Kick-off memo: SCARA soldering robot

We are to build a table-mounted, four-axis SCARA robot that solders through-hole joints with an iron and fed wire. The customer rents such machines to electronics assemblers, who run them two shifts a day for months. They then go by van to the next site. It wants 400 a year.

**Work.**
- Reach is 600 mm, with 2 kg on the tool shaft.
- The shaft must reach 6 m/s with the arm stretched out and 900 mm/s vertically, and repeat within ±0.05 mm.
- Joints lie 40 to 100 mm above the table. There the tool must turn a full turn either way, and between joints it must pass over fixtures 180 mm tall.
- The iron's angle is set by hand, from upright to 25°. If it lands 4 mm too low, it may press on the board with 10 N at most.
- Wire is 0.8 mm from 250 g spools, fed at 50 mm/s, and up to 1.2 mm with change parts.
- The tip runs at 400 °C. It must be earthed, and leakage from the drives must not reach it.

**Fit.**
- The customer's pedestals are 260 mm square and 300 mm above the table, with four M8 threads on 174 × 150 mm and two 6 mm dowels. Each dowel lies on a 150 mm side, 25 mm in from one of two diagonally opposite threads.
- Its other tools clamp on a 20 mm h7 shaft end with a flat.
- Supply is 220 V, 1,550 W in all. The cabinet with drives and controller is a separate project.
- Protection is IP20.

**Rental life.**
- The arm weighs 25 kg at most.
- It still knows its position after two months unplugged.
- If power fails, the tool keeps its height, and an operator can free it by hand.
- The drives to the tool shaft can be readjusted with only a cover off.

**Money and means.** Works cost of arm and soldering head is to be 3,500 dollars. We are machine builders with our own machining shop. We have 40,000 dollars for all tooling and four fitters for assembly.

## Design

**What the stretched arm asks of two joints**

I split the 600 mm reach into 325 mm and 275 mm. For masses I allow 7.3 kg for the base, 3.3 for the inner arm, 8 for the outer arm with its drives, 0.7 each for quill and harness, and 1.5 for head, feeder and spool. That makes 21.5 kg.

With the arm straight and 2 kg on the quill, the inertia about the shoulder is roughly 3.3 × 0.16² + 8 × 0.45² + 2.7 × 0.6² = 2.7 kg m².

The repeatability settles the gearing. A planetary gearbox with 3 arcminutes of backlash would lose 0.5 mm at 600 mm, so both joints get strain wave units. I choose the type with its own crossed roller bearing, because the stretched arm tips the shoulder with about 56 N m.

At 5,000 rpm, 80:1 gives 375°/s at the shoulder and 50:1 gives 600°/s at the elbow. Together that is 6.5 × 0.6 + 10.5 × 0.275 = 6.8 m/s. The shoulder unit bears 63 N m rated and 137 N m peak. At peak it reaches full speed in 6.5 × 2.7 / 137 = 0.13 s. A 400 W motor could give 1.27 × 80 = 102 N m continuously, so the drive must limit its current to suit the gear. The elbow bears 25 and 56 N m. A smaller motor might do there, but the same one lets both joints share motor, hub, seal and key, which serves the cost aim.

The shoulder motor hangs shaft up inside the base, under a turned seat. It is 118 mm long with its flange and ends 28 mm above the mounting face. The elbow motor stands on the outer arm, shaft down. Driving the elbow from the base by belt would take that weight off the arm, but would put belt stretch into the position.

**Lift and roll in one shaft**

The 20 mm tool shaft can be a hollow ball screw spline, with one nut that lifts it and one that turns it. A separate screw beside a splined shaft would need a second guide and a wider nose.

The 200 W lift motor drives the screw nut through a 20:30 belt. With 20 mm lead, 0.64 × 1.5 × 2π / 0.02 gives 300 N before losses. I rate it at 250 N, against 26 N of weight. Top speed is 1,100 mm/s. Stroke is 200 mm, with a collar at each end as hard stop.

Roll needs 15:1 from a 100 W motor. In one belt stage a 16-tooth pulley would need a partner of 240 teeth, 229 mm across. Two stages, 16:60 and 18:72, fit inside the arm by way of a countershaft. All three belts are tensioned by slotted steel plates with jack screws, reached with only the cover off.

**Castings, one mould and a lot of sheet**

At 400 a year I look for cheap tooling. A die for a part the size of an arm would take most of the 40,000 dollars. Milling from solid needs none, but the inner arm alone would start as a 7.3 kg block (440 × 125 × 49 mm). So base and both arms are sand cast in A356 and milled only on their seats, rims and pads. This asks for draft, cored corners of 3 mm and 2.5 mm of stock. The inner arm is a roof of 8 mm with 7 mm walls and a 6 mm rib, open below.

The cover gets the one mould: ABS, 2.5 mm thick, with screw pockets that widen upward so both halves draw. Panels, harness bracket and spool bracket are laser-cut sheet. The small blocks of feeder and head are milled from 6061 bar in our own shop.

M8 screw heads under the inner arm meet polyurethane sleeves on the base just past ±132°. The elbow has two such screws and one sleeve, which meet just past ±150°. Peak torque presses on the shoulder's stop with 137 / 0.092 = 1,490 N. In a full-speed crash the arm with its load carries ½ × 2.7 × 6.5² = 57 J, and the motor's rotor and wave generator, at 80 times its speed, add to that. These stops aren't made to absorb it. An arm that breaks past them could hit someone, so both joints need buffers with enough travel to halt it from full speed with its load; these have to be worked out and tested, and may cost some swing.

**Solder that has to follow a turning tool**

Stepper, wheels and full spool would take about 0.6 kg of the 2 kg if they rode on the quill, and they would add to its roll inertia. I hang the feeder under the nose and put the spool on the arm's flank. A PTFE tube then carries the wire to the needle in a slack loop behind the quill. The loop costs some freedom of roll, as the check shows.

A 24 mm wheel directly on the stepper feeds 60 mm/s at 290°/s. The pinch spring gives about 17 N. Over arms of 13 and 14 mm that puts 16 N on the wire, and since only one wheel is driven, an assumed friction of 0.5 under its knurl gives a grip of 8 N. A pressure screw raises this for thicker wire.

**A hot tip on a cold, insulated arm**

The iron rides on a miniature rail and gives 5 mm against a spring of 0.5 N/mm, preloaded to 2.5 N. With some 2 N of its own weight, it presses with about 7 N at full give. The needle moves with it, so the wire still meets the tip.

The iron's sleeve is stainless. Over 80 mm, with 340 °C between its ends, it leaks about 5 W. Aluminium would leak 50 W, a third of the heater's power.

A phenolic bush insulates the tool clamp from the quill. The solder wire also joins the feed wheels to needle and tip, so an aluminium feeder mount would lead the drives' leakage round that bush. The mount is therefore milled from phenolic sheet too, and the heads of the screws that hold it to the arm stay 2.5 mm clear of the feeder plate, and those of the plate's own screws 2 mm clear of the arm. The head's only earth lead is a core of the iron's lead, which runs to the bare iron holder and through the sleeve to the tip. For tilt, a tongue on the head runs in a curved groove of 70 mm radius, and two screws hold it.

**Ten lines past two joints**

Hollow joints would hide the cables, but they call for dearer gear units. Instead, a 23 mm conduit arches from the rear of the base to a steel bracket above the elbow motor, with ten lines in rubber inserts. Stepper and iron leads leave through a slot in the outer arm's floor. Four lithium cells behind the rear panel keep the absolute encoders counting.

**Bench work first**

Four fitters can work side by side if the arm divides into units. Shoulder drive, countershaft with its belts, roll motor, lift motor, screw nut and soldering head are each built on the bench. The countershaft goes into the outer arm with all three belts round it, and the motors are lowered into the slack loops. The quill enters from below, the arms are joined, and the cover comes down over the quill. Feeder and head go on last. When the cells are changed, the drives' supply to the motors is switched off and the power plug pulled before the rear panel comes off, so that no 220 V is within reach. The encoder plug stays in and feeds the encoders.

**Check against the memo**

The buffers for the stops above, and the roll brake and the nozzle and tube for thicker wire below, aren't in the model that follows yet. They, the cabinet's battery and the costing hold up its release.

- Reach: met, 600 mm to the quill's axis. Payload: the drives carry it by calculation; the tipping load on the bearings is to be tested.
- Speeds: met by calculation, 6.8 m/s and 1,100 mm/s.
- Repeatability: to be tested, also after months of two shifts and a journey by van. The same trial must show the life of gears, belts and the lines in the conduit.
- Joint heights and fixtures: met. The raised tip is at least 219 mm above the table at any tilt, and the lowest joint needs 184 mm of the stroke.
- Full turn: met at every joint height; the life of the loop that winds round the quill is to be tested. In the top 100 mm of the stroke the feeder and the loop allow only −60° to +90°, and the controller must respect that.
- Tilt: met, 0 to 30°. The tip shifts 65 mm sideways over that range, so it must be taught again after a change.
- Landing force: about 7 N by estimate, to be tested.
- Wire: met in speed, 60 mm/s with 0.8 mm; the grip is to be tested. For 1.0 and 1.2 mm a second nozzle and tube, both bored 1.5 mm, are to come in the box; they have still to be drawn, and tested too.
- Tip temperature and earth: to be tested.
- Leakage: to be tested. The bush breaks the path through the quill, and the feeder's mount the one through the solder wire. I allow 10 pF across the mount; even the full 220 V at 50 Hz would then drive only 2π × 50 × 10⁻¹¹ × 220 = 0.7 µA through it. The drives switch far faster than 50 Hz, though, and so push more through mount and bush, and from the motor cables into the iron's lead beside them in the conduit. This, and what the feeder's own stepper leaks, must still be measured at the tip.
- Pedestal: met, 192 × 229 mm with sockets, without plugs. The bolt and dowel patterns match.
- Tool shaft: met, 20 h7 with a flat.
- Supply: the motors' 1,100 W at 85 % efficiency, plus 150 W for the heater, make about 1,450 W before the small loads. To be tested with the cabinet.
- IP20: met at the cover's openings, which must keep out a 12 mm test finger. The gap beside the quill is under 11 mm, and the one between window and deck 1 mm.
- Mass: met by estimate, 21.5 kg.
- Two months unplugged: a 2.4 Ah cell allows 1.6 mA for each encoder; to be tested.
- Power failure: keeping the height is to be tested; freeing the tool by hand is missed. The brake holds the screw nut easily (1.3 N m against 0.06), but its release button needs the cabinet's 24 V and does nothing in a blackout. Roll has no brake, so the quill could screw itself down if 0.084 N m overcomes the drag of the roll drive. The cabinet must back this 24 V with a battery, and freeing stays missed until it does; 1.2 Ah feeds the line's 0.5 A, and some 0.3 A more for a roll brake, for 1.2 / 0.8 = 1.5 hours. The cabinet's contact for the brake must open by itself when the mains fails, or the battery would hold the brake open and let the tool sink. The roll motor must get a spring brake, which the same button opens and for which room has to be found under the cover.
- Readjustment with only the cover off: to be tested. All the jack screws are then within reach, but the conduit runs through the cover's window, so the cover has to be slid up along it.
- Works cost and tooling: not costed. Prices for bought units, castings and mould, and the hours of shop and fitters, must be set against the 3,500 and 40,000 dollars before release. Sand castings, a single mould, shared joint parts and the outside conduit help to keep within these sums.

One more limit is left to the controller. With the elbow folded past about −144°, the raised loop can brush the base. With the shoulder far back as well, the feeder can strike it.

design.py (build123d, millimetres) builds the pieces and their assembly, and ends with product, the parts list, where each made piece names the folder of its shop programs. Its other words: bodies: what moves as one, the first standing still; joins: how the copies of a body hold; joints: a tree, each at 0 in the pose drawn; stops: copies that meet at the end of a range; couples: gears, screws, belts and cables; springs: their two ends; cables: drawn only; order: each copy with the way it comes from, and how far; show: about six seconds of the product at work; stands: false if it is held, hung or bolted down; mounted: what a wall, door or bench holds; yearly: how many are made in a year; spec: the ratings, loads, sizes and flows of such a product; drives: what moves each axis; tools: tool points with their payload; unit: two parts of one bought reducer or screw. Part 1 of 5:

FILE: design.py
"""SCARA soldering robot: four axes, 600 mm reach, with a wire feeder and a tilting iron."""

import functools
import math
from collections import namedtuple

from build123d import *


UP, DOWN = (0, 0, 1), (0, 0, -1)
PLUS_X, MINUS_X, PLUS_Y, MINUS_Y = (1, 0, 0), (-1, 0, 0), (0, 1, 0), (0, -1, 0)
ON = (Align.CENTER, Align.CENTER, Align.MIN)

# ISO 261 pitches (fine from M12 up), ISO 273 clearance holes, and counterbores (diameter, depth) for ISO 4762 heads
PITCH = {3: 0.5, 4: 0.7, 5: 0.8, 6: 1, 8: 1.25, 12: 1, 16: 1.5, 25: 1.5}
CLEAR = {3: 3.4, 4: 4.5, 5: 5.5, 6: 6.6, 8: 9}
COUNTERBORE = {3: (6.2, 3.5), 4: (7.5, 4.5), 5: (9.5, 5.3)}
LEAD_IN, EDGE_BREAK = 0.5, 0.3  # the cut edges of the castings are broken on the mill, and drawn square
SLIP = 0.04  # play of a spigot in its register: taken off a made spigot, added to the bore for a bought one
STOCK, CAST_FILLET = 2.5, 3  # machining stock on the castings, and the radius of cored corners

Holes = namedtuple("Holes", "kind points way d depth through", defaults=[False])
Round = namedtuple("Round", "outside inside edge", defaults=[(), LEAD_IN])  # steps (d, length) or (d, length, end d), from z = 0 up


def slope(degrees):
    return math.tan(math.radians(degrees))


def polar(radius, degrees, centre=(0, 0)):
    return centre[0] + radius * math.cos(math.radians(degrees)), centre[1] + radius * math.sin(math.radians(degrees))


def circle_of(count, pcd, z, start=0, centre=(0, 0)):
    return [(*polar(pcd / 2, start + 360 * k / count, centre), z) for k in range(count)]


def each_side(xs, y, z):
    return [(x, side * y, z) for x in xs for side in (1, -1)]


def grid(centre, pitch):
    return [(centre[0] + i * pitch[0] / 2, centre[1] + j * pitch[1] / 2) for i in (-1, 1) for j in (-1, 1)]


def corners_of(u, v):
    return [(u[0], v[0]), (u[1], v[0]), (u[1], v[1]), (u[0], v[1])]


def shifted(points, way, length):
    return [tuple(Vector(p) + Vector(way) * length) for p in points]


def tapped(points, way, size, depth, through=False):
    return [Holes("tap", points, way, size, depth, through)]


def drilled(points, way, d, depth, through=True):
    return [Holes("drill", points, way, d, depth, through)]


def counterbored(points, way, size, depth):
    return [Holes("seat", points, way, *COUNTERBORE[size]), Holes("drill", points, way, CLEAR[size], depth, True)]


# ---- Axes. Heights are counted from the mounting face; each link has its own joint on x = y = 0 and runs along +x.
INNER_LINK, OUTER_LINK = 325, 275
SHOULDER_POSE, ELBOW_POSE, ROLL_POSE, TILT_POSE = -105, 52, -32, 5
SHOULDER_RANGE, ELBOW_RANGE, ROLL_RANGE, STROKE, TILT_RANGE, IRON_GIVE = 132, 150, 360, 200, 30, 5
UNDER_FEEDER, RAISED_ROLL = 100, (-60, 90)  # the lift from which the tool passes under the feeder and the loop of its lines, and the roll that is free above it
QUILL_XY, ELBOW_XY = (OUTER_LINK, 0), polar(INNER_LINK, 270 + SHOULDER_POSE)
RISER = 79.2  # the mounting face above the raised tip of the iron; the user's pedestal adds the stroke and the height of the work

# ---- Servo motors with the usual 60 and 40 mm flanges
Motor = namedtuple("Motor", "watts torque side flange stator brake encoder pilot pcd screw shaft reach")
MOTOR_400 = Motor(400, 1.27, 60, 8, 85, 0, 25, 50, 70, 5, 14, 30)
MOTOR_200 = Motor(200, 0.64, 60, 8, 52, 30, 25, 50, 70, 5, 14, 30)
MOTOR_100 = Motor(100, 0.32, 40, 5, 60, 0, 24, 30, 46, 4, 8, 25)
MOTOR_PILOT_H, MOTOR_SHOULDER, MOTOR_KEY_AT = 3, 3.5, 18
MOTOR_KEY, SMALL_KEY = (5, 16, 3, 2.3), (2, 10, 1.2, 1)  # DIN 6885: width, length, depth in shaft, depth in hub
SHAFT_END_HOLE = tapped([(0, 0, MOTOR_400.reach)], DOWN, 5, 12)
OUTLET, OUTLET_Y = (8, 12, 14), 9  # cable outlets on a motor's side

# ---- Hat-type strain wave units, sizes 25 and 20; z = 0 is the circular spline's mounting face
Reducer = namedtuple("Reducer", "size ratio torque spline teeth_d spline_w spline_pcd screw race outer pcd count length rings")
REDUCER_25 = Reducer(25, 80, 63, 85, 63, 14, 77, 4, 88, 110, 102, 16, 37, (66, 92))
REDUCER_20 = Reducer(20, 50, 25, 70, 51, 12, 62, 3, 72, 90, 84, 12, 33, (53, 75))
SPLINE_SCREWS, FLEX_FLANGE, FLEX_WALL, GENERATOR_Z, O_RING, O_RING_GROOVE = 12, 3, 0.8, (1, 11), 1.5, (2.1, 1.15)
MOTOR_DROP = 14  # from the circular spline's face to the motor's flange
SEAL, SEAL_Z = (25, 40, 7), 4
SEAL_BORES = [(MOTOR_400.pilot + SLIP, 3.5), (SEAL[1], 7.5), (30, 3)]  # from the motor's flange on
HUB_D, SEAL_LEAD_IN = SEAL[0] - SLIP / 2, (22.4, 3.5)  # the cone of 20 degrees that DIN 3760 asks for opens the seal's lip: its small end and length
HUB = Round([(*SEAL_LEAD_IN, HUB_D), (HUB_D, 16), (24.4, 2), (40, 5.3)], [(MOTOR_400.shaft + SLIP / 2, 26.8)])  # cone, seat for seal and generator, grinding relief, flange
HUB_L, HUB_PCD = HUB.inside[0][1], 33
HUB_HOLES = drilled(circle_of(4, HUB_PCD, HUB_L, 45), DOWN, CLEAR[3], HUB.outside[-1][1])

# ---- Base
BASE_FRONT, BASE_REAR, BASE_TOP, BASE_ROOF = -78, 133, 155, 11
FOOT_X, FOOT_T, FOOT_RELIEF, BASE_WAIST = 96, 15, 2, 74
BASE_SIDE = [(BASE_WAIST, 40), (80, 62), (80, 142), (60, BASE_TOP)]
BASE_ROOM = [(67, 9), (67, 41), (73, 63), (73, 137), (62, BASE_TOP - BASE_ROOF)]
FOOT_FACE_X, BASE_RIB_R, SEAT_D, SPIGOT_D, SEAT_PCD = 78, 6, 144, 92, 126
PANEL_T = 1.9
PANEL_SCREWS = [(s * x, z) for x, z in ((66, 8), (74.5, 77), (74.5, 139)) for s in (1, -1)] + [(0, 8), (0, 149.5)]
FOOT_BOLTS = [(s * 87, y, 0) for y in (-50, 100) for s in (1, -1)]
CONDUIT_Y, CONDUIT_D, FITTING_THREAD, FITTING_REACH, FITTING_H, FITTING_AF, FITTING_BORE = 117, 23, 25, 10, 31, 34, 20
STOP_SCREW, STOP_THREAD = 8, 16  # the head of an M8 screw of class 12.9, seated on the casting, meets a buffer just past each end of shoulder and elbow
SHOULDER_STOP_R, SHOULDER_STOP_ANGLE, BASE_BUFFER_ANGLE = 92, 18, 16
BASE_BUFFERS = [(*polar(SHOULDER_STOP_R, 90 + s * BASE_BUFFER_ANGLE), BASE_TOP) for s in (1, -1)]
FLOOR_EARTH = (-36, 10, BASE_ROOM[0][1])
BASE_HOLES = [
    *drilled(FOOT_BOLTS, UP, CLEAR[8], FOOT_T),
    Holes("ream", [(87, -25, 0), (-87, 75, 0)], UP, 6, 10),  # for the table's dowels
    *tapped(circle_of(8, SEAT_PCD, BASE_TOP, 22.5), DOWN, 5, BASE_ROOF, True),
    *tapped(BASE_BUFFERS, DOWN, STOP_SCREW, BASE_ROOF, True),
    *tapped([(*FLOOR_EARTH[:2], FOOT_RELIEF)], UP, 4, FLOOR_EARTH[2] - FOOT_RELIEF, True),
    *tapped([(0, CONDUIT_Y, BASE_TOP)], DOWN, FITTING_THREAD, BASE_ROOF, True),
    *tapped([(x, BASE_FRONT, z) for x, z in PANEL_SCREWS], PLUS_Y, 4, 10),
    *tapped([(x, BASE_REAR, z) for x, z in PANEL_SCREWS[:-1]], MINUS_Y, 4, 10),
]
SEAT_Z, SEAT_FLANGE, SEAT_H = 146, 9, 18
SHOULDER_Z = SEAT_Z + MOTOR_DROP
SEAT = Round([(SPIGOT_D - SLIP, SEAT_H - SEAT_FLANGE), (SEAT_D, SEAT_FLANGE)], [*SEAL_BORES, (REDUCER_25.spline + SLIP, SEAT_H - MOTOR_DROP)])
SEAT_HOLES = [
    *counterbored(circle_of(8, SEAT_PCD, SEAT_H, 22.5), DOWN, 5, SEAT_FLANGE),
    *counterbored(circle_of(SPLINE_SCREWS, REDUCER_25.spline_pcd, 0), UP, 4, MOTOR_DROP),
    *tapped(circle_of(4, MOTOR_400.pcd, 0, 45), UP, 5, 9.4),
]

# ---- Rear panel and what it carries, as x and z
SOCKETS = {"Power socket": ((-40, 36), 28, 20), "Encoder socket": ((2, 36), 28, 16), "Tool socket": ((42, 36), 20, 9)}  # place, thread, pins
CELL, CELL_PITCH, CRADLE_AT, CRADLE, CRADLE_FLOOR = (14.5, 50.5), 15.3, (-35, 100), (63, 57, 14), 4.5
CRADLE_SCREWS = [(CRADLE_AT[0] + s * CELL_PITCH, CRADLE_AT[1]) for s in (1, -1)]
CRADLE_HOLES = tapped([(x - CRADLE_AT[0], 0, 0) for x, _ in CRADLE_SCREWS], UP, 3, 5)
BATTERY_BOARD_AT, BATTERY_BOARD, BATTERY_BOARD_PITCH = (36, 100), (52, 58), (44, 50)
BOARD_T, STANDOFF_H, SOCKET_DEPTH = 1.6, 10, 16
EARTH_AT, TERMINAL = (-56, 62), (0.75, 17, 4.3)  # the ring terminal's thickness, length and barrel
REAR_CUTOUTS = [*[(at, d + 0.3) for at, d, _ in SOCKETS.values()], (EARTH_AT, CLEAR[4]),
                *[(at, CLEAR[3]) for at in CRADLE_SCREWS + grid(BATTERY_BOARD_AT, BATTERY_BOARD_PITCH)]]

# ---- The lines in the conduit: each one's place off the middle, and its diameter
LINES = {"elbow power": (-6.8, 0, 5), "lift power": (-4.5, 5.2, 5), "roll power": (-4.5, -5.2, 5), "brake": (-1.8, 0, 3), "earth": (2, 1.5, 2.5),
         "elbow encoder": (7.3, 0, 4), "lift encoder": (5.4, 5, 4), "roll encoder": (5.4, -5, 4), "stepper": (0.6, 7.5, 3.5), "iron": (0.7, -7, 4)}
TOOL_LINES, INSERT_SQUEEZE = {"stepper": -4, "iron": 4}, 0.6  # those that go on to the tool, with their places in the cable slot

# ---- Inner arm
INNER_Z, INNER_R, INNER_DRAFT, INNER_EDGE = (165, 214), (62.5, 52.5), 1.2, 3
INNER_WALL, INNER_ROOF, INNER_RIB, POCKET_R, POCKET_DRAFT = 7, 8, 6, 8, 2
INNER_BAYS = [(68, 44, 132, 132), (138, 138, 202, 202), (208, 208, 267, 286)]  # start and end of each pocket, at the rib and at the wall
ELBOW_Z = 223
SHOULDER_FACE, ELBOW_FACE, ELBOW_FLOOR = SHOULDER_Z + REDUCER_25.length, ELBOW_Z - REDUCER_20.length, 181
GREASE_ROOM, ELBOW_RECESS_D = 2, 92
ELBOW_STOP_R, ELBOW_STOP_ANGLE, STOP_BOSS_R = 68, 12, 8.5
ELBOW_STOPS = [(*polar(ELBOW_STOP_R, 180 + s * ELBOW_STOP_ANGLE, (INNER_LINK, 0)), INNER_Z[1]) for s in (1, -1)]
SHOULDER_STOPS = [(*polar(SHOULDER_STOP_R, s * SHOULDER_STOP_ANGLE), INNER_Z[0]) for s in (1, -1)]
INNER_HOLES = [
    *counterbored(circle_of(REDUCER_25.count, REDUCER_25.pcd, INNER_Z[1]), DOWN, 4, INNER_Z[1] - SHOULDER_FACE),
    *drilled(circle_of(REDUCER_20.count, REDUCER_20.pcd, ELBOW_FACE, 0, (INNER_LINK, 0)), DOWN, CLEAR[3], ELBOW_FACE - ELBOW_FLOOR),
    *tapped(ELBOW_STOPS, DOWN, STOP_SCREW, STOP_THREAD, True),
    *tapped(SHOULDER_STOPS, UP, STOP_SCREW, STOP_THREAD + 2),
]

# ---- Toothed belts: pitch, pitch line above the land, back, tooth (root, tip, height), groove (mouth, floor, depth)
Profile = namedtuple("Profile", "pitch land back tooth groove")
T5 = Profile(5, 0.42, 0.58, (2.65, 1.75, 1.2), (2.7, 1.8, 1.25))  # the groove without backlash
S3M = Profile(3, 0.38, 0.56, (1.95, 1.15, 1.1), (2, 1.2, 1.15))  # its round flanks are drawn straight
Belt = namedtuple("Belt", "profile teeth driver driven width z")
LIFT_BELT, ROLL_BELT, MOTOR_BELT = Belt(T5, 80, 20, 30, 10, 279.5), Belt(S3M, 100, 18, 72, 15, 261.5), Belt(S3M, 120, 16, 60, 10, 244)


def pitch_radius(profile, teeth):
    return profile.pitch * teeth / (2 * math.pi)


def pulley_d(profile, teeth):
    return round(2 * (pitch_radius(profile, teeth) - profile.land), 2)


def centres(belt):
    """The distance between the two pulleys at which the belt is taut."""
    r1, r2 = (pitch_radius(belt.profile, n) for n in (belt.driver, belt.driven))
    span = belt.teeth * belt.profile.pitch / 2
    for _ in range(30):
        a = math.asin((r2 - r1) / span)
        span = (belt.teeth * belt.profile.pitch - math.pi * (r1 + r2) - 2 * a * (r2 - r1)) / (2 * math.cos(a))
    return span


LIFT_MOTOR_X = round(OUTER_LINK - centres(LIFT_BELT), 2)
COUNTER_X = round(OUTER_LINK - centres(ROLL_BELT), 2)
ROLL_MOTOR_X = round(COUNTER_X - centres(MOTOR_BELT), 2)

# ---- Ball screw spline, 20 x 20, with a flanged support bearing on each nut
QUILL_D, QUILL_BORE, QUILL_Z, LEAD, BALL_TRACK, QUILL_FLAT = 20, 14, (142.5, 552), 20, 1.6, (1, 24)  # shaft end 20 h7 with a flat, as SCARA tools take it
NUT_RING, NUT_FLANGE, NUT_FLANGE_T, NUT_PCD, NUT_D, NUT_PILOT = 56, 72, 6, 64, 44, (25, 3)
SPLINE_SEAT, SPLINE_RING_Z, SPLINE_NUT_Z, SPLINE_BODY_D, SPLINE_PCD = 239, 224, (198, 253), 32, 35
SCREW_SEAT, SCREW_RING_Z, SCREW_NUT_Z, SCREW_BODY_D, SCREW_PCD = 293, (289, 314), (286, 331), 39, 34
TRACK_Z, TRACK_TURNS = 196, 18  # all tracks run out of the top, the end that enters the nuts
QUILL_SEAT = 3  # a conical seat of 90 degrees in the flat takes the point of the tool's set screw
SPLINE_NUT_HOLES = tapped(circle_of(6, SPLINE_PCD, SPLINE_NUT_Z[1]), DOWN, 4, 8)
SCREW_NUT_HOLES = tapped(circle_of(6, SCREW_PCD, SCREW_NUT_Z[0]), UP, 3, 9)
Collar = namedtuple("Collar", "d h screw offset z")
TOP_COLLAR = Collar(38, 10, 4, 14.2, 541.5)
LOW_COLLAR = Collar(34, 9, 3, 13.2, 179)  # inside the sleeve
COLLAR_SLIT, COLLAR_SEAT, COLLAR_LOCK = 1, 3.5, 135
COLLAR_LOCK_HOLES = tapped([(*polar(TOP_COLLAR.d / 2, COLLAR_LOCK), TOP_COLLAR.h / 2)], (*polar(-1, COLLAR_LOCK), 0), 4, (TOP_COLLAR.d - QUILL_D) / 2 + 0.5, True)  # a set screw between the tracks locks the top collar
SLEEVE_Z, SLEEVE_PCD = 178, 50
SLEEVE = Round([(38, 39.5), (NUT_RING - 0.2, 6.5)], [(35, SPLINE_RING_Z - SLEEVE_Z - 1), (NUT_D + 1, 1)], 0.3)
SLEEVE_HOLES = drilled(circle_of(3, SLEEVE_PCD, SPLINE_RING_Z - SLEEVE_Z, 80), DOWN, CLEAR[3], SLEEVE.outside[1][1])
SPLINE_RING_HOLES = tapped(shifted(SLEEVE_HOLES[0].points, UP, SLEEVE_Z), UP, 3, 8)

# ---- Pulleys and countershaft
ROLL_PULLEY_W, ROLL_WEB, FLANGE_PCD, PULLEY_FLANGE = 17, 6, 55, (73, 46, 0.91)
ROLL_PULLEY = Round([(pulley_d(S3M, ROLL_BELT.driven), ROLL_PULLEY_W)], [(NUT_PILOT[0] + SLIP, ROLL_WEB), (PULLEY_FLANGE[1], ROLL_PULLEY_W - ROLL_WEB)], 0.3)
ROLL_PULLEY_HOLES = [*drilled(circle_of(6, SPLINE_PCD, ROLL_WEB), DOWN, CLEAR[4], ROLL_WEB), *tapped(circle_of(3, FLANGE_PCD, ROLL_PULLEY_W, 30), DOWN, 3, ROLL_PULLEY_W, True)]
LIFT_PULLEY_W = 12.5
LIFT_PULLEY = Round([(pulley_d(T5, LIFT_BELT.driven), LIFT_PULLEY_W)], [(NUT_PILOT[0] + SLIP, LIFT_PULLEY_W)], 0.3)
LIFT_PULLEY_HOLES = drilled(circle_of(6, SCREW_PCD, 0), UP, CLEAR[3], LIFT_PULLEY_W)
MotorPulley = namedtuple("MotorPulley", "belt motor flange hub hub_l")
LIFT_PINION, ROLL_PINION, PINION_FLANGE, BELT_PLAY = MotorPulley(LIFT_BELT, MOTOR_200, 36, 26, 9), MotorPulley(MOTOR_BELT, MOTOR_100, 18, 16, 6), 1, 1
COUNTER_D, COUNTER_PULLEY_W, COUNTER_PINION_W, COUNTER_BEARING = 8, 12, 21, (10, 22, 6, 13.8)
COUNTER_PULLEY = Round([(pulley_d(S3M, MOTOR_BELT.driven), COUNTER_PULLEY_W)], [(COUNTER_D, COUNTER_PULLEY_W)], 0.3)
COUNTER_PINION = Round([(pulley_d(S3M, ROLL_BELT.driver), COUNTER_PINION_W)], [(COUNTER_D, COUNTER_PINION_W)], 0.3)
JOURNAL_PRESS = 0.01  # the journal is k6 to ISO 286 under the turning inner rings, and is drawn at its upper limit
COUNTERSHAFT = Round([(COUNTER_D - SLIP / 2, COUNTER_PULLEY_W + COUNTER_PINION_W - 0.2), (13, 2), (COUNTER_BEARING[0] + JOURNAL_PRESS, 23.1)], (), 0.3)
COUNTERSHAFT_Z, COUNTERSHAFT_L, COUNTER_KEYS_AT = 238.2, sum(step[1] for step in COUNTERSHAFT.outside), (6.1, 23)
COUNTERSHAFT_HOLES = [*tapped([(0, 0, 0)], UP, 3, 10), *tapped([(0, 0, COUNTERSHAFT_L)], DOWN, 3, 10)]
CARTRIDGE_Z, CARTRIDGE_LIP, CARTRIDGE_PCD, CIRCLIP = 271.5, 1.5, 37, (23, 1.1)
SPACER = Round([(COUNTER_BEARING[1] - 0.1, 11)], [(19, 11)], 0.3)
CARTRIDGE_BORE = 2 * COUNTER_BEARING[2] + SPACER.outside[0][1]
CARTRIDGE = Round([(29.8, 21.85), (43.5, 5.65)], [(19, CARTRIDGE_LIP), (COUNTER_BEARING[1], 26)], 0.3)
CARTRIDGE_H = sum(step[1] for step in CARTRIDGE.outside)
CARTRIDGE_HOLES = drilled(circle_of(4, CARTRIDGE_PCD, CARTRIDGE_H, 45), DOWN, CLEAR[3], CARTRIDGE.outside[1][1])

# ---- Outer arm; end radii are given as (elbow, nose)
TRAY_LOW, TRAY_LIP, TRAY_TOP, TRAY_RISE, LIP_BLEND = 221, 271, 287, 11, 2
TRAY_LOW_R, TRAY_NECK_R, TRAY_LIP_R, TRAY_ROOM_R = (50.5, 41), (54.5, 46), (56, 47.7), (48, 35)  # the lip is milled all round, and the cover's skirt clears it by 1.1 to 1.5
TRAY_FLOOR, TRAY_DRAFT, ELBOW_BOSS = 6, 1.5, (220, 48.5)
NOSE_BORE, MOTOR_PAD_D = 75, 86
BELLY, BELLY_Z, BUFFER_PAD_Z = (181, 243, 24), 216, 224.5
CABLE_SLOT, SLOT_INSERT_Z = (131.5, -33, 18, 9.6), (227, 233)
BELT_WAY, BELT_WAY_Z = ((243, 27.6), (258, 32.9)), 252  # the lugs are milled back along the roll belt
LUG_R, LUG_Y, LOW_LUG_Y, LOW_LUG_Z = 5, 36, 29, 257
Plate = namedtuple("Plate", "axis x half slots slot_y bore pcd screw z waist")  # sliding plates under the motors
PLATE_T, PLATE_SLIDE, JACK_SCREW = 6.35, 2, 10
LIFT_EASE, ROLL_EASE = 6.5, 5  # each motor is lowered so much nearer its driven pulley, where the slack belt passes the flange, and is then drawn back
KEY_ROOM = 19.5  # behind the countershaft's jack screws, for the short leg of a 1.5 mm key
LIFT_PLATE = Plate(LIFT_MOTOR_X, (103, 168), 41.5, (115, 148), LUG_Y, MOTOR_200.pilot + 0.3, MOTOR_200.pcd, 5, TRAY_TOP, 31)
COUNTER_PLATE = Plate(COUNTER_X, (175, 219), 41.5, (187, 211), LUG_Y, 30, CARTRIDGE_PCD, 3, TRAY_TOP, 0)
ROLL_PLATE = Plate(ROLL_MOTOR_X, (50, 100), 35, (62, 90), LOW_LUG_Y, MOTOR_100.pilot + 0.3, MOTOR_100.pcd, 4, LOW_LUG_Z, 0)
NUT_PLATE_REAR, NUT_PLATE_R, NUT_PLATE_T, NUT_PLATE_Y, NUT_PLATE_SCREWS, NUT_PLATE_DOWEL = 222, 39, SCREW_SEAT - TRAY_TOP, 35, (228, 251), 239.5
DOWEL, DOWEL_SLOT, BOSS_NOTCH_R = (4, 12), 1, 8
NUT_PLATE_HOLES = [
    *drilled(each_side(NUT_PLATE_SCREWS, NUT_PLATE_Y, SCREW_SEAT), DOWN, CLEAR[4], NUT_PLATE_T),
    Holes("ream", [(NUT_PLATE_DOWEL, NUT_PLATE_Y, SCREW_SEAT)], DOWN, DOWEL[0] + SLIP / 2, NUT_PLATE_T, True),
    *tapped(circle_of(6, NUT_PCD, SCREW_SEAT, 30, QUILL_XY), DOWN, 4, NUT_PLATE_T, True),
]
COVER_SCREWS = [*each_side([155], 48.5, TRAY_TOP), *[(*polar(44.8, s * 56, QUILL_XY), TRAY_TOP) for s in (1, -1)]]
LEG_SCREWS, LEG_FOOT_Y, LEG_TOP_Y = (0, 24), 51, 32
FEEDER_SCREWS = each_side((188, 212), 6, BELLY_Z)  # their heads stay 2.5 clear of the feeder plate, which the mount insulates from the arm
SPOOL_PAD, SPOOL_PAD_Z, SPOOL_PAD_FACE = ((166, 194), (-41, -22)), 222, ((160, 208), (-44, -28.2))  # the cast pad for the spool's bracket, and what is milled of it
BRACKET_SCREWS = [(x, -35, SPOOL_PAD_Z) for x in (172, 187)]
TRAY_HOLES = [
    *counterbored(circle_of(SPLINE_SCREWS, REDUCER_20.spline_pcd, ELBOW_Z + MOTOR_DROP), DOWN, 3, MOTOR_DROP),
    *tapped(circle_of(4, MOTOR_400.pcd, ELBOW_Z + MOTOR_DROP, 45), DOWN, 5, 9.4),
    *tapped(circle_of(6, NUT_PCD, TRAY_LOW, 30, QUILL_XY), UP, 4, SPLINE_SEAT - TRAY_LOW + 0.5, True),
    *tapped(each_side(LIFT_PLATE.slots + COUNTER_PLATE.slots, LUG_Y, TRAY_TOP) + each_side(NUT_PLATE_SCREWS, NUT_PLATE_Y, TRAY_TOP) + each_side(LEG_SCREWS, LEG_FOOT_Y, TRAY_TOP), DOWN, 4, 11.5),
    *tapped(each_side(ROLL_PLATE.slots, LOW_LUG_Y, LOW_LUG_Z), DOWN, 4, 11.5),
    *tapped(COVER_SCREWS, DOWN, 3, 8),
    Holes("ream", each_side([NUT_PLATE_DOWEL], NUT_PLATE_Y, TRAY_TOP), DOWN, DOWEL[0] - SLIP / 2, 7),
    *tapped(FEEDER_SCREWS, UP, 4, 9.5),
    *tapped(BRACKET_SCREWS, UP, 4, 9.5),
    *tapped([(ELBOW_STOP_R, 0, BUFFER_PAD_Z)], UP, STOP_SCREW, 11.2, True),
]
BUFFER = (28, 18, 8)  # the sleeve that takes the blow of a stop screw: outside, bore, height
BUFFER_CORE = Round([(BUFFER[1] - 1, 0.5, BUFFER[1]), (BUFFER[1], BUFFER[2] - 0.5), (22, 1)], [(8.4, 4.4), (14.5, 4.6)], 0)

# ---- Cover
COVER_Z, COVER_R, COVER_WALL, COVER_DRAFT, COVER_EDGE = (279, 444), (60, 51.5), 2.5, 1.5, 7
ROOF_X, ROOF_R, FLANK_X, FLANK_R, FLANK_Z = 44, 405, 20, (47.5, 41.3), 300
CHEEK_OUT = (62, [(165, 291), (83, 303), (58, 414), (7, 472)], 16)  # the step in each flank: y, its line in x and z, and the blend at its knee
CHEEK_IN = (34, [(200, 306), (127, 317), (101, 433), (50, 491)], 40)  # it runs out in the roof, inside the flank's bevel
CHEEK_WALL = (1, 0.7)  # the step inside lies so many walls further in and further down, which keeps the wall even
LEDGE, LEDGE_RISE = ((40, 266), (-4, 303)), 3
TURRET, TURRET_CAP = (330, 401, 26.5, 25), (418, 23.4, 23)  # its mouth lets the top collar in, and is too narrow beside the quill for a finger
WINDOW = (-25, 41, 38, 16)
COVER_FILLET, BOSS_FILLET, POCKET_FILLET = COVER_WALL / 2, 1, 0.6  # in each inside corner of the shell, at the roots of the screws' bosses, and round their seats
SCREW_POCKET, POCKET_WALL, POCKET_LEAN, COVER_HOLE = (3.4, 5.5, 3), 2, 1, 3.6  # a screw's pocket: behind the screw, beside it, corner radius

# ---- Harness bracket
LEG_T, LEG_BEND, LEG_X, LEG_Y, LEG_TOE, LEG_REACH, DECK_Z = 2.28, 2.3, (-8, 32), 44, 55, 24, 440.5
LEG_TOP = DECK_Z - LEG_T
DECK, BUTTON_AT, LAMP_AT = (-29, 45, 43, 20), (31, -11), (31, 11)
BUTTON = (12, 14, 1.5, 18, 9)  # thread, head, its height, depth behind the panel, cap
PILOT_LAMP_D = 8  # barrel's thread
PILOT_LAMP_HEAD = 10  # bezel diameter
PILOT_LAMP_HEADH = 1.5  # bezel height
PILOT_LAMP_LENS = 5  # lens diameter
PILOT_LAMP_DOME = 1  # lens stands above the bezel by
PILOT_LAMP_BARREL = 18  # barrel length behind the bezel
PILOT_LAMP_AF = 10  # nut across flats
PILOT_LAMP_NUT = 2  # nut thickness
PILOT_LAMP_PANEL = 2  # panel thickness that the nut is drawn for
PILOT_LAMP_WIRE = 1.3  # lead diameter, over the insulation
DECK_CUTOUTS = [((0, 0), FITTING_THREAD + 0.3), (BUTTON_AT, BUTTON[0] + 0.2), (LAMP_AT, PILOT_LAMP_D + 0.2), *[(p[:2], CLEAR[4]) for p in each_side(LEG_SCREWS, LEG_TOP_Y, 0)]]
BRAKE_BOARD_AT, BRAKE_BOARD, BRAKE_BOARD_PITCH = (12, 388), (38, 58), (30, 50)
CLINCH_NUT, LEG_EARTH = (4, 7.9, 2, 5.4, 0.9), (12, 378)  # thread, body, its height, shank, its height
LEG_CUTOUTS = [(LEG_EARTH, CLEAR[4]), *[(at, CLEAR[3]) for at in grid(BRAKE_BOARD_AT, BRAKE_BOARD_PITCH)]]
LEG_HOLES = [*drilled([(x, LEG_FOOT_Y, TRAY_TOP) for x in LEG_SCREWS], UP, CLEAR[4], LEG_T), *drilled([(x, LEG_TOP_Y, LEG_TOP) for x in LEG_SCREWS], DOWN, CLINCH_NUT[3], LEG_T)]

# ---- Wire feeder; z = 0 is the stepper's face, y is up
FEEDER_AT, STEPPER, STEPPER_PITCH = (222, -12, 170), (42.3, 40, 22, 5, 24), 31  # NEMA 17: side, length, pilot, shaft, reach
STEPPER_HOLES = tapped([(*p, 0) for p in grid((0, 0), (STEPPER_PITCH,) * 2)], DOWN, 3, 4.5)
MOUNT_T, MOUNT_SPACER = 6.35, (8, 6)
MOUNT_Z = BELLY_Z - MOUNT_SPACER[1] - MOUNT_T
MOUNT_OUTLINE = [(181, -20), (246, -20), (246, -8), (220, 2), (220, 25), (191, 25), (166, 13), (166, -13)]  # its rear corners clear the inner arm when the buffer is squeezed flat
FEEDER_X, FEEDER_Y, FEEDER_T, FEEDER_TOP_SCREWS = (-22, 27), (-24, MOUNT_Z - FEEDER_AT[2]), 8, (-18, 18)
MOUNT_HOLES = drilled([(x, y, MOUNT_Z + MOUNT_T) for x, y, _ in FEEDER_SCREWS] + [(FEEDER_AT[0] + x, FEEDER_AT[1] - FEEDER_T / 2, MOUNT_Z + MOUNT_T) for x in FEEDER_TOP_SCREWS], DOWN, CLEAR[4], MOUNT_T)
WIRE_D, WIRE_Z, FEED_WHEEL_D, PINCH_WHEEL_D, WHEEL_W = 0.8, 18, 24, 14, 6
TUBE_D, TUBE_BORE = 3, 1  # PTFE feed tube; it and the nozzle are the set for this size of wire, which has 0.2 of play in them; the set for 1.0 and 1.2 is bored 1.5
NOZZLE_FITTING, NEEDLE_FITTING = (6, 5, 9, 16, TUBE_D + 0.05), (3, 3, 5.5, 12, 2)  # push-in fittings on its ends: female thread, its length, body, length, passage
WIRE_X = (FEED_WHEEL_D + WIRE_D) / 2
PINCH_X = WIRE_X + (WIRE_D + PINCH_WHEEL_D) / 2
FEED_WHEEL = Round([(13, 6), (FEED_WHEEL_D, WHEEL_W)], [(STEPPER[3] + SLIP / 2, 12)], 0.3)
FEED_WHEEL_HOLES = tapped([(0, FEED_WHEEL.outside[0][0] / 2, 3)], MINUS_Y, 3, 4.5, True)
PINCH_BEARING, PINCH_SPACER, WIRE_Y = (3, 10, 4, 5.2), 2, (-45, 25)
STEPPER_PLUG = ((-22, -11), (-9, 9), (-STEPPER[1], 8 - STEPPER[1]))  # let into the rear cap: x, y and z
PINCH_WHEEL = Round([(PINCH_WHEEL_D, WHEEL_W)], [(8.5, 1), (PINCH_BEARING[1] + SLIP / 2, 5)], 0.2)
LEVER_PIVOT, LEVER_X, LEVER_Y, LEVER_T, SPRING_Y = (23, 14), (18, 28), (-5, 32), 5.8, 27
LEVER_Z = FEEDER_T + 0.1
FEED_SPRING = (0.8, 4, 11, 18, 16.5)  # wire, outside, coils, free length, fitted length
SPRING_POCKET, LEVER_NOTCH = 11.5, (6, 4)  # the spring's depth in the inlet guide; width and depth of the notch in which it bends as the lever swings
PRESSURE_SCREW = (4, 8)  # its point carries the spring: as drawn for wire up to 0.8, one turn further in for 1.0, two and three quarters for 1.2
LEVER_HOLES = [
    Holes("ream", [(*LEVER_PIVOT, LEVER_T)], DOWN, 4.03, LEVER_T, True),
    *tapped([(PINCH_X, 0, LEVER_T)], DOWN, 3, LEVER_T, True),
    *tapped([(LEVER_X[1], SPRING_Y, LEVER_T / 2)], MINUS_X, PRESSURE_SCREW[0], LEVER_X[1] - LEVER_X[0] - LEVER_NOTCH[1] + 1, True),
]
INLET_X, INLET_Y, OUTLET_X, OUTLET_H, GUIDE_TOP = (-10, 16), (20, FEEDER_Y[1]), (0, 26), 10, 24
EYELET = (4, 1.6, 18, 6, 70)  # ceramic inlet for the wire: shank, bore, its length, radius and angle of the trumpet
INLET_SCREWS, OUTLET_SCREWS = [(x, SPRING_Y) for x in (-6.5, 0)], (5, 21)
INLET_HOLES = [
    *drilled([(*p, GUIDE_TOP) for p in INLET_SCREWS], DOWN, CLEAR[3], GUIDE_TOP - FEEDER_T),
    *drilled([(WIRE_X, INLET_Y[1], WIRE_Z)], MINUS_Y, EYELET[0] + 0.1, INLET_Y[1] - INLET_Y[0]),
    Holes("seat", [(INLET_X[1], SPRING_Y, LEVER_Z + LEVER_T / 2)], MINUS_X, FEED_SPRING[1] + 0.2, SPRING_POCKET),
]
OUTLET_Y0 = FEEDER_Y[0] - OUTLET_H
Clip = namedtuple("Clip", "bore t width reach")  # P-clips that grip the iron's lead and the feed tube; reach is from the bore to the screw
CLIP, TUBE_CLIP = (Clip(bore, 1, 8, 7) for bore in (LINES["iron"][2], TUBE_D))
LOOP_Z, TUBE_RISE, LEAD_RISE = 180, ((3, -62), (4, -75)), ((2.5, -66.5), (8, -79))  # the leg of the lines' loop that rises behind the quill: its top, and its foot and head from the quill's axis
OUTLET_HOLES = [
    *counterbored([(x, OUTLET_Y0, FEEDER_T / 2) for x in OUTLET_SCREWS], PLUS_Y, 3, OUTLET_H),
    *tapped([(WIRE_X, OUTLET_Y0, WIRE_Z)], PLUS_Y, 6, OUTLET_H, True),
    *tapped([(WIRE_X - CLIP.reach, OUTLET_Y0 + OUTLET_H / 2, GUIDE_TOP)], DOWN, 3, 7.5),
]
# From the fitting's thread up to the point, whose funnel lies 6 mm under the nip. The tube runs through the fitting and up to the throat
OUTLET_NOZZLE = Round([(NOZZLE_FITTING[0], 4), (4.7, 1.5), (6, 9.5), (8, 3), (4.7, 1.5), (6, 8.5), (4.7, 15), (4.7, 3, 3)], [(TUBE_D + 0.1, 36.5), (TUBE_D + 0.1, 0.4, TUBE_BORE), (TUBE_BORE, 7.8), (TUBE_BORE, 1.3, 2.5)], 0)
NOZZLE_STEPS = [sum(step[1] for step in OUTLET_NOZZLE.outside[:k]) for k in range(len(OUTLET_NOZZLE.outside) + 1)]
FEEDER_HOLES = [
    *counterbored([(*p, FEEDER_T) for p in grid((0, 0), (STEPPER_PITCH,) * 2)], DOWN, 3, FEEDER_T),
    *tapped([(*p, FEEDER_T) for p in [LEVER_PIVOT, *INLET_SCREWS]], DOWN, 3, FEEDER_T, True),
    *tapped([(x, FEEDER_Y[1], FEEDER_T / 2) for x in FEEDER_TOP_SCREWS], MINUS_Y, 4, 11.5),
    *tapped([(x, FEEDER_Y[0], FEEDER_T / 2) for x in OUTLET_SCREWS], PLUS_Y, 3, 7),
]

# ---- Spool, on the far flank of the outer arm and level with the feeder's inlet along x
SPOOL_AT, SPOOL = (208, -78, 250), Round([(55, 2), (48, 36), (55, 2)], [(20, 40)])
SPINDLE, SPINDLE_FLATS, SPOOL_SCREW = Round([(25, 6), (19.6, 40.6)]), 22, Round([(5, 10), (20, 4)], (), 0.3)
SPINDLE_L = sum(step[1] for step in SPINDLE.outside)
SPINDLE_HOLES = [*tapped([(0, 0, 0)], UP, 5, 12), *tapped([(0, 0, SPINDLE_L)], DOWN, 5, 12)]
BRACKET_T, BRACKET_BEND, BRACKET_W = 2.28, 2.3, 28
BRACKET_Y, BRACKET_BEND_X = (SPOOL_AT[1] - BRACKET_W / 2, SPOOL_AT[1] + BRACKET_W / 2), SPOOL_AT[0] - BRACKET_T - BRACKET_BEND
BRACKET_FOOT = [(BRACKET_BEND_X, BRACKET_Y[0]), (BRACKET_BEND_X, BRACKET_Y[1]), (194, BRACKET_Y[1] + 4), (194, -29), (166, -29), (166, -48), (186, BRACKET_Y[0])]

# ---- Tool clamp and tilt arc; the quill is on x = y = 0, +x runs to the head
CLAMP_X, CLAMP_HALF, CLAMP_Z, CAP_END, CLAMP_GAP, BUSH_D, BUSH_SLOT = (-21, 49), 16, (146, 161), 31, 1, 24, 5
CLAMP_MID, CLAMP_SCREWS = sum(CLAMP_Z) / 2, (-16, 17, 26)
BUSH_LIP = 1.5  # the quill's end stands on the bush's lip, and the clamp lies against its flange
BUSH_Z = QUILL_Z[0] - BUSH_LIP
BUSH = Round([(BUSH_D, CLAMP_Z[1] - BUSH_Z), (BUSH_D + 3, BUSH_LIP)], [(QUILL_BORE + 2, BUSH_LIP), (QUILL_D, CLAMP_Z[1] - BUSH_Z)], 0.3)
POST_X, POST_HALF, POST_SCREWS, CLIP_X, CLIP_Z = (30, 48), 11, (40, 6), (33, 10), 152
POST_DOWEL, POST_DOWELS = (3, 10), [(POST_SCREWS[0] + s * 5, 0, CLAMP_Z[0]) for s in (1, -1)]
POST_DOWEL_DEPTH = 5  # the clamp takes the inner dowel in a hole and the outer one in a slot
CLAMP_HOLES = [
    *counterbored(each_side(POST_SCREWS[:1], POST_SCREWS[1], CLAMP_Z[1]), DOWN, 4, CLAMP_Z[1] - CLAMP_Z[0]),
    Holes("ream", POST_DOWELS[1:], UP, POST_DOWEL[0] + SLIP / 2, POST_DOWEL_DEPTH),
    *tapped([(CLAMP_X[1] - 4, CLAMP_HALF, CLAMP_MID)], MINUS_Y, 4, 6),  # for the user's fume pipe
    *tapped([(x, -CLAMP_HALF, CLAMP_MID) for x in CLAMP_SCREWS], PLUS_Y, 4, CLAMP_HALF - CLAMP_GAP / 2, True),
    *tapped([(x, -CLAMP_HALF, CLIP_Z) for x in CLIP_X], PLUS_Y, 3, 5),  # for the clips of the lead and the tube
]
CAP_HOLES = [
    *counterbored([(x, CLAMP_HALF, CLAMP_MID) for x in CLAMP_SCREWS], MINUS_Y, 4, CLAMP_HALF - CLAMP_GAP / 2),
    *tapped([(0, CLAMP_HALF, CLAMP_MID)], MINUS_Y, 4, 4.5, True),
]
ARC_Z, ARC_R, ARC_W, ARC_X, ARC_ANGLES = 45, 70, 28, (30, 39), (-7, 38)  # angles lean from upright toward +y
TILT_SCREWS, TILT_SLOT, TILT_RECESS = (1, 10), 5.2, (10, 4)
TONGUE, TONGUE_ANGLES, ARC_GROOVE = (7.94, 1.8), (-1, 25), (8, 2)  # the carrier's tongue runs in a groove of the arc: width and height
ARC_HOLES = [*tapped(each_side(POST_SCREWS[:1], POST_SCREWS[1], CLAMP_Z[0]), DOWN, 4, 11), Holes("ream", POST_DOWELS, DOWN, POST_DOWEL[0] - SLIP / 2, 6.5)]

# ---- Head; its origin is the centre of the tilt arc, and z runs along the iron
CARRIER_X, CARRIER_FRONT, CARRIER_REAR, CARRIER_TAIL = (ARC_X[1], 48), 49, 6, -5
CARRIER_FOOT = [(CARRIER_FRONT, -32), (35, -28), (CARRIER_REAR, -12)]
BOX_X, BOX_WALL = (CARRIER_X[1], 88), 3
BOX_SIDE = [(7, -22), (48, -22), (48, 22), (32, 51), (7, 51)]
BOX_ROOM, BOX_ROOM_R = [(13, -16), (45, -16), (45, 21.2), (30.2, 48), (13, 48)], 4.9
BOX_SCREWS, PLUG_X, PLUG = [(10, -6), (10, 42), (43, -19)], 67, (13, 16)
IRON_X, IRON_Y, IRON_D, IRON_SPIGOT = 74, 30, 12.5, 11
BOX_NOTCH = (65, (19, 41), -7.5, 3.3)  # the needle arm rises in it with the iron: from x, y, up to z, corner radius
IRON_SOCKET_AT, IRON_SOCKET = (IRON_X, BOX_SIDE[0][0], 32), (16, 8, 18, 3.5, 12, 10)  # M12 socket to IEC 61076-2-111: mounting thread, hexagon and barrel, each with its length
IRON_PLUG = (16, 30, 11, 22)  # its angled plug: body and neck, each with its length
RAIL, RAIL_Z, RAIL_SCREWS, CARRIAGE, CARRIAGE_Z, CARRIAGE_PITCH = (9, 6.5, 50), 9, 40, (20, 10, 28.9), 10, (15, 10)  # miniature rail, size 9
CARRIAGE_HOLES = tapped([(*p, CARRIAGE[1]) for p in grid((0, 0), CARRIAGE_PITCH[::-1])], DOWN, 3, 3, True)
HOLDER_X, HOLDER_Y, HOLDER_Z, HOLDER_POST = (CARRIER_X[1] + CARRIAGE[1], 84.5), (18, 40), (-13, 12), (67, 33, 32.5)
HOLDER_FOOT, TIP_EARTH, EARTH_TAG = (BOX_NOTCH[0] + 0.5, BOX_ROOM[0][1]), (81, 21, HOLDER_Z[1]), (5.5, 9, 0.5)  # the foot rests on the box's floor
IRON_SPRING, IRON_SPRING_AT, IRON_SCREW_Z = (0.5, 5, 14, 23, 18), (62.5, 22.5, 30), -6
CARRIER_HOLES = [
    *tapped([(CARRIER_X[0] - TONGUE[1], *polar(ARC_R, 90 - a)) for a in TILT_SCREWS], PLUS_X, 5, CARRIER_X[1] - CARRIER_X[0] + TONGUE[1], True),
    *counterbored([(CARRIER_X[0], *p) for p in grid((IRON_Y, CARRIAGE_Z), CARRIAGE_PITCH) + BOX_SCREWS], PLUS_X, 3, CARRIER_X[1] - CARRIER_X[0]),
]
ARM_H, ARM_Y, ARM_END, ARM_FOOT = 9, (26, 37), 118, ((HOLDER_FOOT[0], HOLDER_X[1]), (20, 40))  # the foot lies under the iron holder, round the iron
ARM_Z, ARM_SCREWS = HOLDER_Z[0] - ARM_H / 2, [(81.5, IRON_Y + s * 7) for s in (1, -1)]
CHAMFER_WAY = Vector(0, BOX_SIDE[2][1] - BOX_SIDE[3][1], BOX_SIDE[3][0] - BOX_SIDE[2][0]).normalized()
PLUG_AT = (PLUG_X, *[(a + b) / 2 for a, b in zip(BOX_SIDE[2], BOX_SIDE[3])])
BOX_HOLES = [
    *tapped([(BOX_X[0], *p) for p in BOX_SCREWS], PLUS_X, 3, 8),
    *tapped([IRON_SOCKET_AT], PLUS_Y, IRON_SOCKET[0], BOX_ROOM[0][0] - BOX_SIDE[0][0], True),
    *tapped([(*IRON_SPRING_AT[:2], BOX_SIDE[3][1])], DOWN, 3, BOX_WALL, True),
    *drilled([(IRON_X, BOX_SIDE[0][0], IRON_SCREW_Z)], PLUS_Y, 6, 6),
    *drilled([PLUG_AT], tuple(CHAMFER_WAY), PLUG[0], BOX_WALL + 0.2),
]
HOLDER_HOLES = [
    Holes("ream", [(IRON_X, IRON_Y, HOLDER_Z[0])], UP, IRON_SPIGOT, HOLDER_Z[1] - HOLDER_Z[0], True),
    Holes("seat", [(*IRON_SPRING_AT[:2], HOLDER_POST[2])], DOWN, IRON_SPRING[1] + 0.5, HOLDER_POST[2] - IRON_SPRING_AT[2]),
    *tapped([(IRON_X, IRON_Y, HOLDER_Z[1])], DOWN, 12, 8.5),
    *tapped([TIP_EARTH], DOWN, 3, 7),
    *tapped([(*p, HOLDER_Z[0]) for p in ARM_SCREWS], UP, 3, 8.5),
    *tapped([(HOLDER_X[0], IRON_Y, RAIL_Z + s * RAIL_SCREWS / 2) for s in (1, -1)], PLUS_X, 3, 6),
    *tapped([(IRON_X, HOLDER_Y[0], IRON_SCREW_Z)], PLUS_Y, 4, 7, True),
]
IRON_FACE, IRON_NUT_Z, TIP_Z, IRON_THREAD, HEATER_D = -93, -100, -122, 12, (4, 7.9)
IRON_SLEEVE = Round([(IRON_THREAD, 10), (10.5, 3), (IRON_D, HOLDER_Z[0] - IRON_FACE - 13), (IRON_SPIGOT - SLIP / 2, 17)], [(8, HOLDER_Z[0] - IRON_FACE + 17)], 0.3)
IRON_SLEEVE_HOLES = tapped([(0, IRON_D / 2, 62)], MINUS_Y, 3, 2.6, True)  # its set screw keeps the heater in while the tip is changed
IRON_NUT = Round([(14, 3, 18), (18, 14)], [(5.8, 3), (11, 2), (IRON_THREAD, 12)], 0.3)
IRON_NUT_HEXAGON = (16, 7)  # the band at its top takes a spanner: across flats, height
IRON_TIP = Round([(1.2, 16, 5.5), (5.5, 9), (9.5, 4), (7.94, 17)], [(0, 20), (HEATER_D[0] + 0.03, 26)], 0)  # only its flange seats; its back and the floor of its bore stand clear of the heater
HEATER_Z, HEATER_L, HEATER_STEM = -101, 26, Round([(HEATER_D[1], 80), (5.5, 5)], (), 0)  # its end is a plug
HEATER_SOCKET = Round([(12, 7), (13, 3)], [(5.6, 5.5), (0, 4.5)], 0.3)
HEATER_CORE, SENSOR_CORE, EARTH_CORE = 1.6, 1, 1.5  # single fine-stranded cores in PTFE inside the head box, 0.75 mm2 for heater and earth
CONTACT_PITCH, EARTH_CONTACT, EARTH_TAG_ANGLE = 4, (0, -5), 77  # the tag points past the heater's socket, which gives its core a wide bend

# ---- Needle and its holder, in the head's plane of x and z; angles lean from upright
ROD_D, ROD_L, ROD_TOP, ROD_LEAN, ROD_REACH, LINK_ANGLE, LINK_PITCH, NEEDLE_ANGLE = 3, 72, 13, 6.5, 52, 38, 15, 42
LINK_W, LINK_T, LINK_FILLET, ROD_BOSS, NEEDLE_BOSS = 8, 8, 1.8, ((-5, 5), (-5, 4)), ((-4.5, 4.5), (-4, 6.5))  # each boss along and across its hole
ROD_FLAT, ROD_COLLAR = (0.4, 20), (8, 5)  # flat and collar bring the needle back to its aim after a change of tip
NEEDLE_ABOVE, NEEDLE_THREAD, THUMB_SCREW = 20.5, 4, Round([(3, 4), (10, 4.5)], (), 0.3)
NEEDLE_TUBE = Round([(ROD_D, 47)], [(1.4, 46.4), (1.4, 0.6, 2.1)], 0)  # a funnel takes the wire from the feed tube, and from there on the way only widens
NEEDLE = Round([(2.2, 14, 3.2), (3.2, 4, 5.5), (5.5, 8), (5.5, 2, 4)], [(1.5, 20), (ROD_D + 0.1, 7.8), (ROD_D + 0.1, 0.2, ROD_D + 0.5)], 0)
ROD_AT = (108, ARM_Z)

ROD_CROSS = polar(ROD_REACH, -90 - ROD_LEAN, ROD_AT)
NEEDLE_CROSS = polar(LINK_PITCH, -90 + LINK_ANGLE, ROD_CROSS)
ROD_SIDE, NEEDLE_SIDE = (Vector(*polar(1, -angle)) for angle in (ROD_LEAN, NEEDLE_ANGLE))  # across each hole, in the link's own x and y
ROD_DOWN, NEEDLE_DOWN = (side.rotate(Axis.Z, -90) for side in (ROD_SIDE, NEEDLE_SIDE))
LINK_HOLES = [
    *drilled(shifted([(*ROD_CROSS, 0)], ROD_DOWN, ROD_BOSS[0][0]), tuple(ROD_DOWN), ROD_D + 0.1, 13),
    *drilled(shifted([(*NEEDLE_CROSS, 0)], NEEDLE_DOWN, NEEDLE_BOSS[0][0]), tuple(NEEDLE_DOWN), ROD_D + 0.1, 10),
    *tapped(shifted([(*ROD_CROSS, 0)], ROD_SIDE, ROD_BOSS[1][0]), tuple(ROD_SIDE), 3, -ROD_BOSS[1][0], True),
    *tapped(shifted([(*NEEDLE_CROSS, 0)], NEEDLE_SIDE, NEEDLE_BOSS[1][1]), tuple(-NEEDLE_SIDE), 4, NEEDLE_BOSS[1][1], True),
]
ROD_WAY = Vector(-slope(ROD_LEAN), 0, -1).normalized()
ARM_HOLES = [
    *drilled([(*p, HOLDER_Z[0]) for p in ARM_SCREWS], DOWN, 3.2, ARM_H),
    *drilled([(IRON_X, IRON_Y, HOLDER_Z[0])], DOWN, IRON_D + 0.2, ARM_H),
    *drilled(shifted([(ROD_AT[0], IRON_Y, ARM_Z)], ROD_WAY, -5), tuple(ROD_WAY), ROD_D + 0.1, 10),
    *tapped([(ROD_AT[0], ARM_Y[1], ARM_Z)], MINUS_Y, 4, ARM_Y[1] - IRON_Y, True),
]
ROD_COLLAR_HOLES = tapped([(ROD_COLLAR[0] / 2, 0, ROD_COLLAR[1] / 2)], MINUS_X, 3, (ROD_COLLAR[0] - ROD_D) / 2 + 0.5, True)

# ---- Plugs on the two boards, as x and y
PLUG_H = 6
BATTERY_PLUGS = {"Cabinet": (0, -16), "Cells": (0, 21), "Shoulder": (-12, 9), "Elbow": (12, 9), "Lift": (-12, -3), "Roll": (12, -3)}
BRAKE_PLUGS = {"Cabinet": (0, 17), "Brake": (0, -17), "Button": (-8, -6), "Lamp": (8, -6)}


# ---- Features that many pieces share. sink, drill and block work on the part that is being built.
def sink(points, way, d, depth, mode=Mode.SUBTRACT):
    with Locations(*[Plane(p, z_dir=way) for p in points]):
        Cylinder(d / 2, depth, align=ON, mode=mode)


def core_depth(holes):
    """How deep the tapping drill goes under a blind thread."""
    return holes.depth + 2 * PITCH[holes.d]


def drill(table):
    for holes in table:
        sink(holes.points, holes.way, holes.d, holes.depth)
        if holes.kind == "tap" and not holes.through:
            sink(holes.points, holes.way, holes.d - PITCH[holes.d], core_depth(holes))


def block(x, y, z, mode=Mode.ADD):
    with Locations((min(x), min(y), min(z))):
        Box(abs(x[1] - x[0]), abs(y[1] - y[0]), abs(z[1] - z[0]), align=(Align.MIN,) * 3, mode=mode)


def contour(steps, edge, bore=False):
    """The line (r, z) of a row of turned steps, with a chamfer on each corner that stands out."""
    way, z, line = (-1 if bore else 1), 0, []
    radii = [(step[0] / 2, step[-1 if len(step) == 3 else 0] / 2) for step in steps]
    for k, (step, (r0, r1)) in enumerate(zip(steps, radii)):
        below = way * (r0 - radii[k - 1][1]) if k else math.inf
        above = way * (r1 - radii[k + 1][0]) if k + 1 < len(steps) else math.inf
        broken = [edge and r0 == r1 and r0 > 0 and rise > 1.5 * edge for rise in (below, above)]
        line += [(r0 - way * edge, z), (r0, z + edge)] if broken[0] else [(r0, z)]
        z += step[1]
        line += [(r1, z - edge), (r1 - way * edge, z)] if broken[1] else [(r1, z)]
    return [p for k, p in enumerate(line) if k == 0 or math.dist(p, line[k - 1]) > 1e-6]


def half_section(shape):
    outside = contour(shape.outside, shape.edge)
    inside = contour(shape.inside, shape.edge, True) if shape.inside else [(0, 0), (0, outside[-1][1])]
    with BuildSketch(Plane.XZ) as section:
        Polygon(*outside, *inside[::-1], align=None)
    return section.sketch


def turned(shape, holes=()):
    with BuildPart() as part:
        revolve(half_section(shape), Axis.Z)
        drill(holes)
    return part.part


def register(at, way, d, depth):
    """A bored seat with a lead-in at its mouth."""
    sink([at], way, d, depth)
    with Locations(Plane(at, z_dir=way)):
        Cone(d / 2 + LEAD_IN, d / 2, LEAD_IN, align=ON, mode=Mode.SUBTRACT)


def flat_shape(plane, corners, radius=0):
    with BuildSketch(plane) as shape:
        turn = sum(a[0] * b[1] - a[1] * b[0] for a, b in zip(corners, corners[1:] + corners[:1]))
        Polygon(*(corners if turn > 0 else corners[::-1]), align=None)
        if radius:
            fillet(shape.vertices(), radius)
    return shape.sketch


def link_outline(radii, length, z, less=0, start=0):
    """Two round ends joined by straight sides, at height z."""
    r0, r1 = radii[0] - less, radii[1] - less
    lean = math.degrees(math.asin((r0 - r1) / length))
    p, q = polar(r0, 90 - lean, (start, 0)), polar(r1, 90 - lean, (start + length, 0))
    with BuildSketch(Plane.XY.offset(z)) as outline:
        with BuildLine():
            Line((p[0], -p[1]), (q[0], -q[1]))
            ThreePointArc((q[0], -q[1]), (start + length + r1, 0), q)
            Line(q, p)
            ThreePointArc(p, (start - r0, 0), (p[0], -p[1]))
        make_face()
    return outline.sketch


def rounded(x, y, radius, z):
    with BuildSketch(Plane.XY.offset(z)) as outline:
        with Locations((sum(x) / 2, sum(y) / 2)):
            RectangleRounded(abs(x[1] - x[0]), abs(y[1] - y[0]), radius)
    return outline.sketch
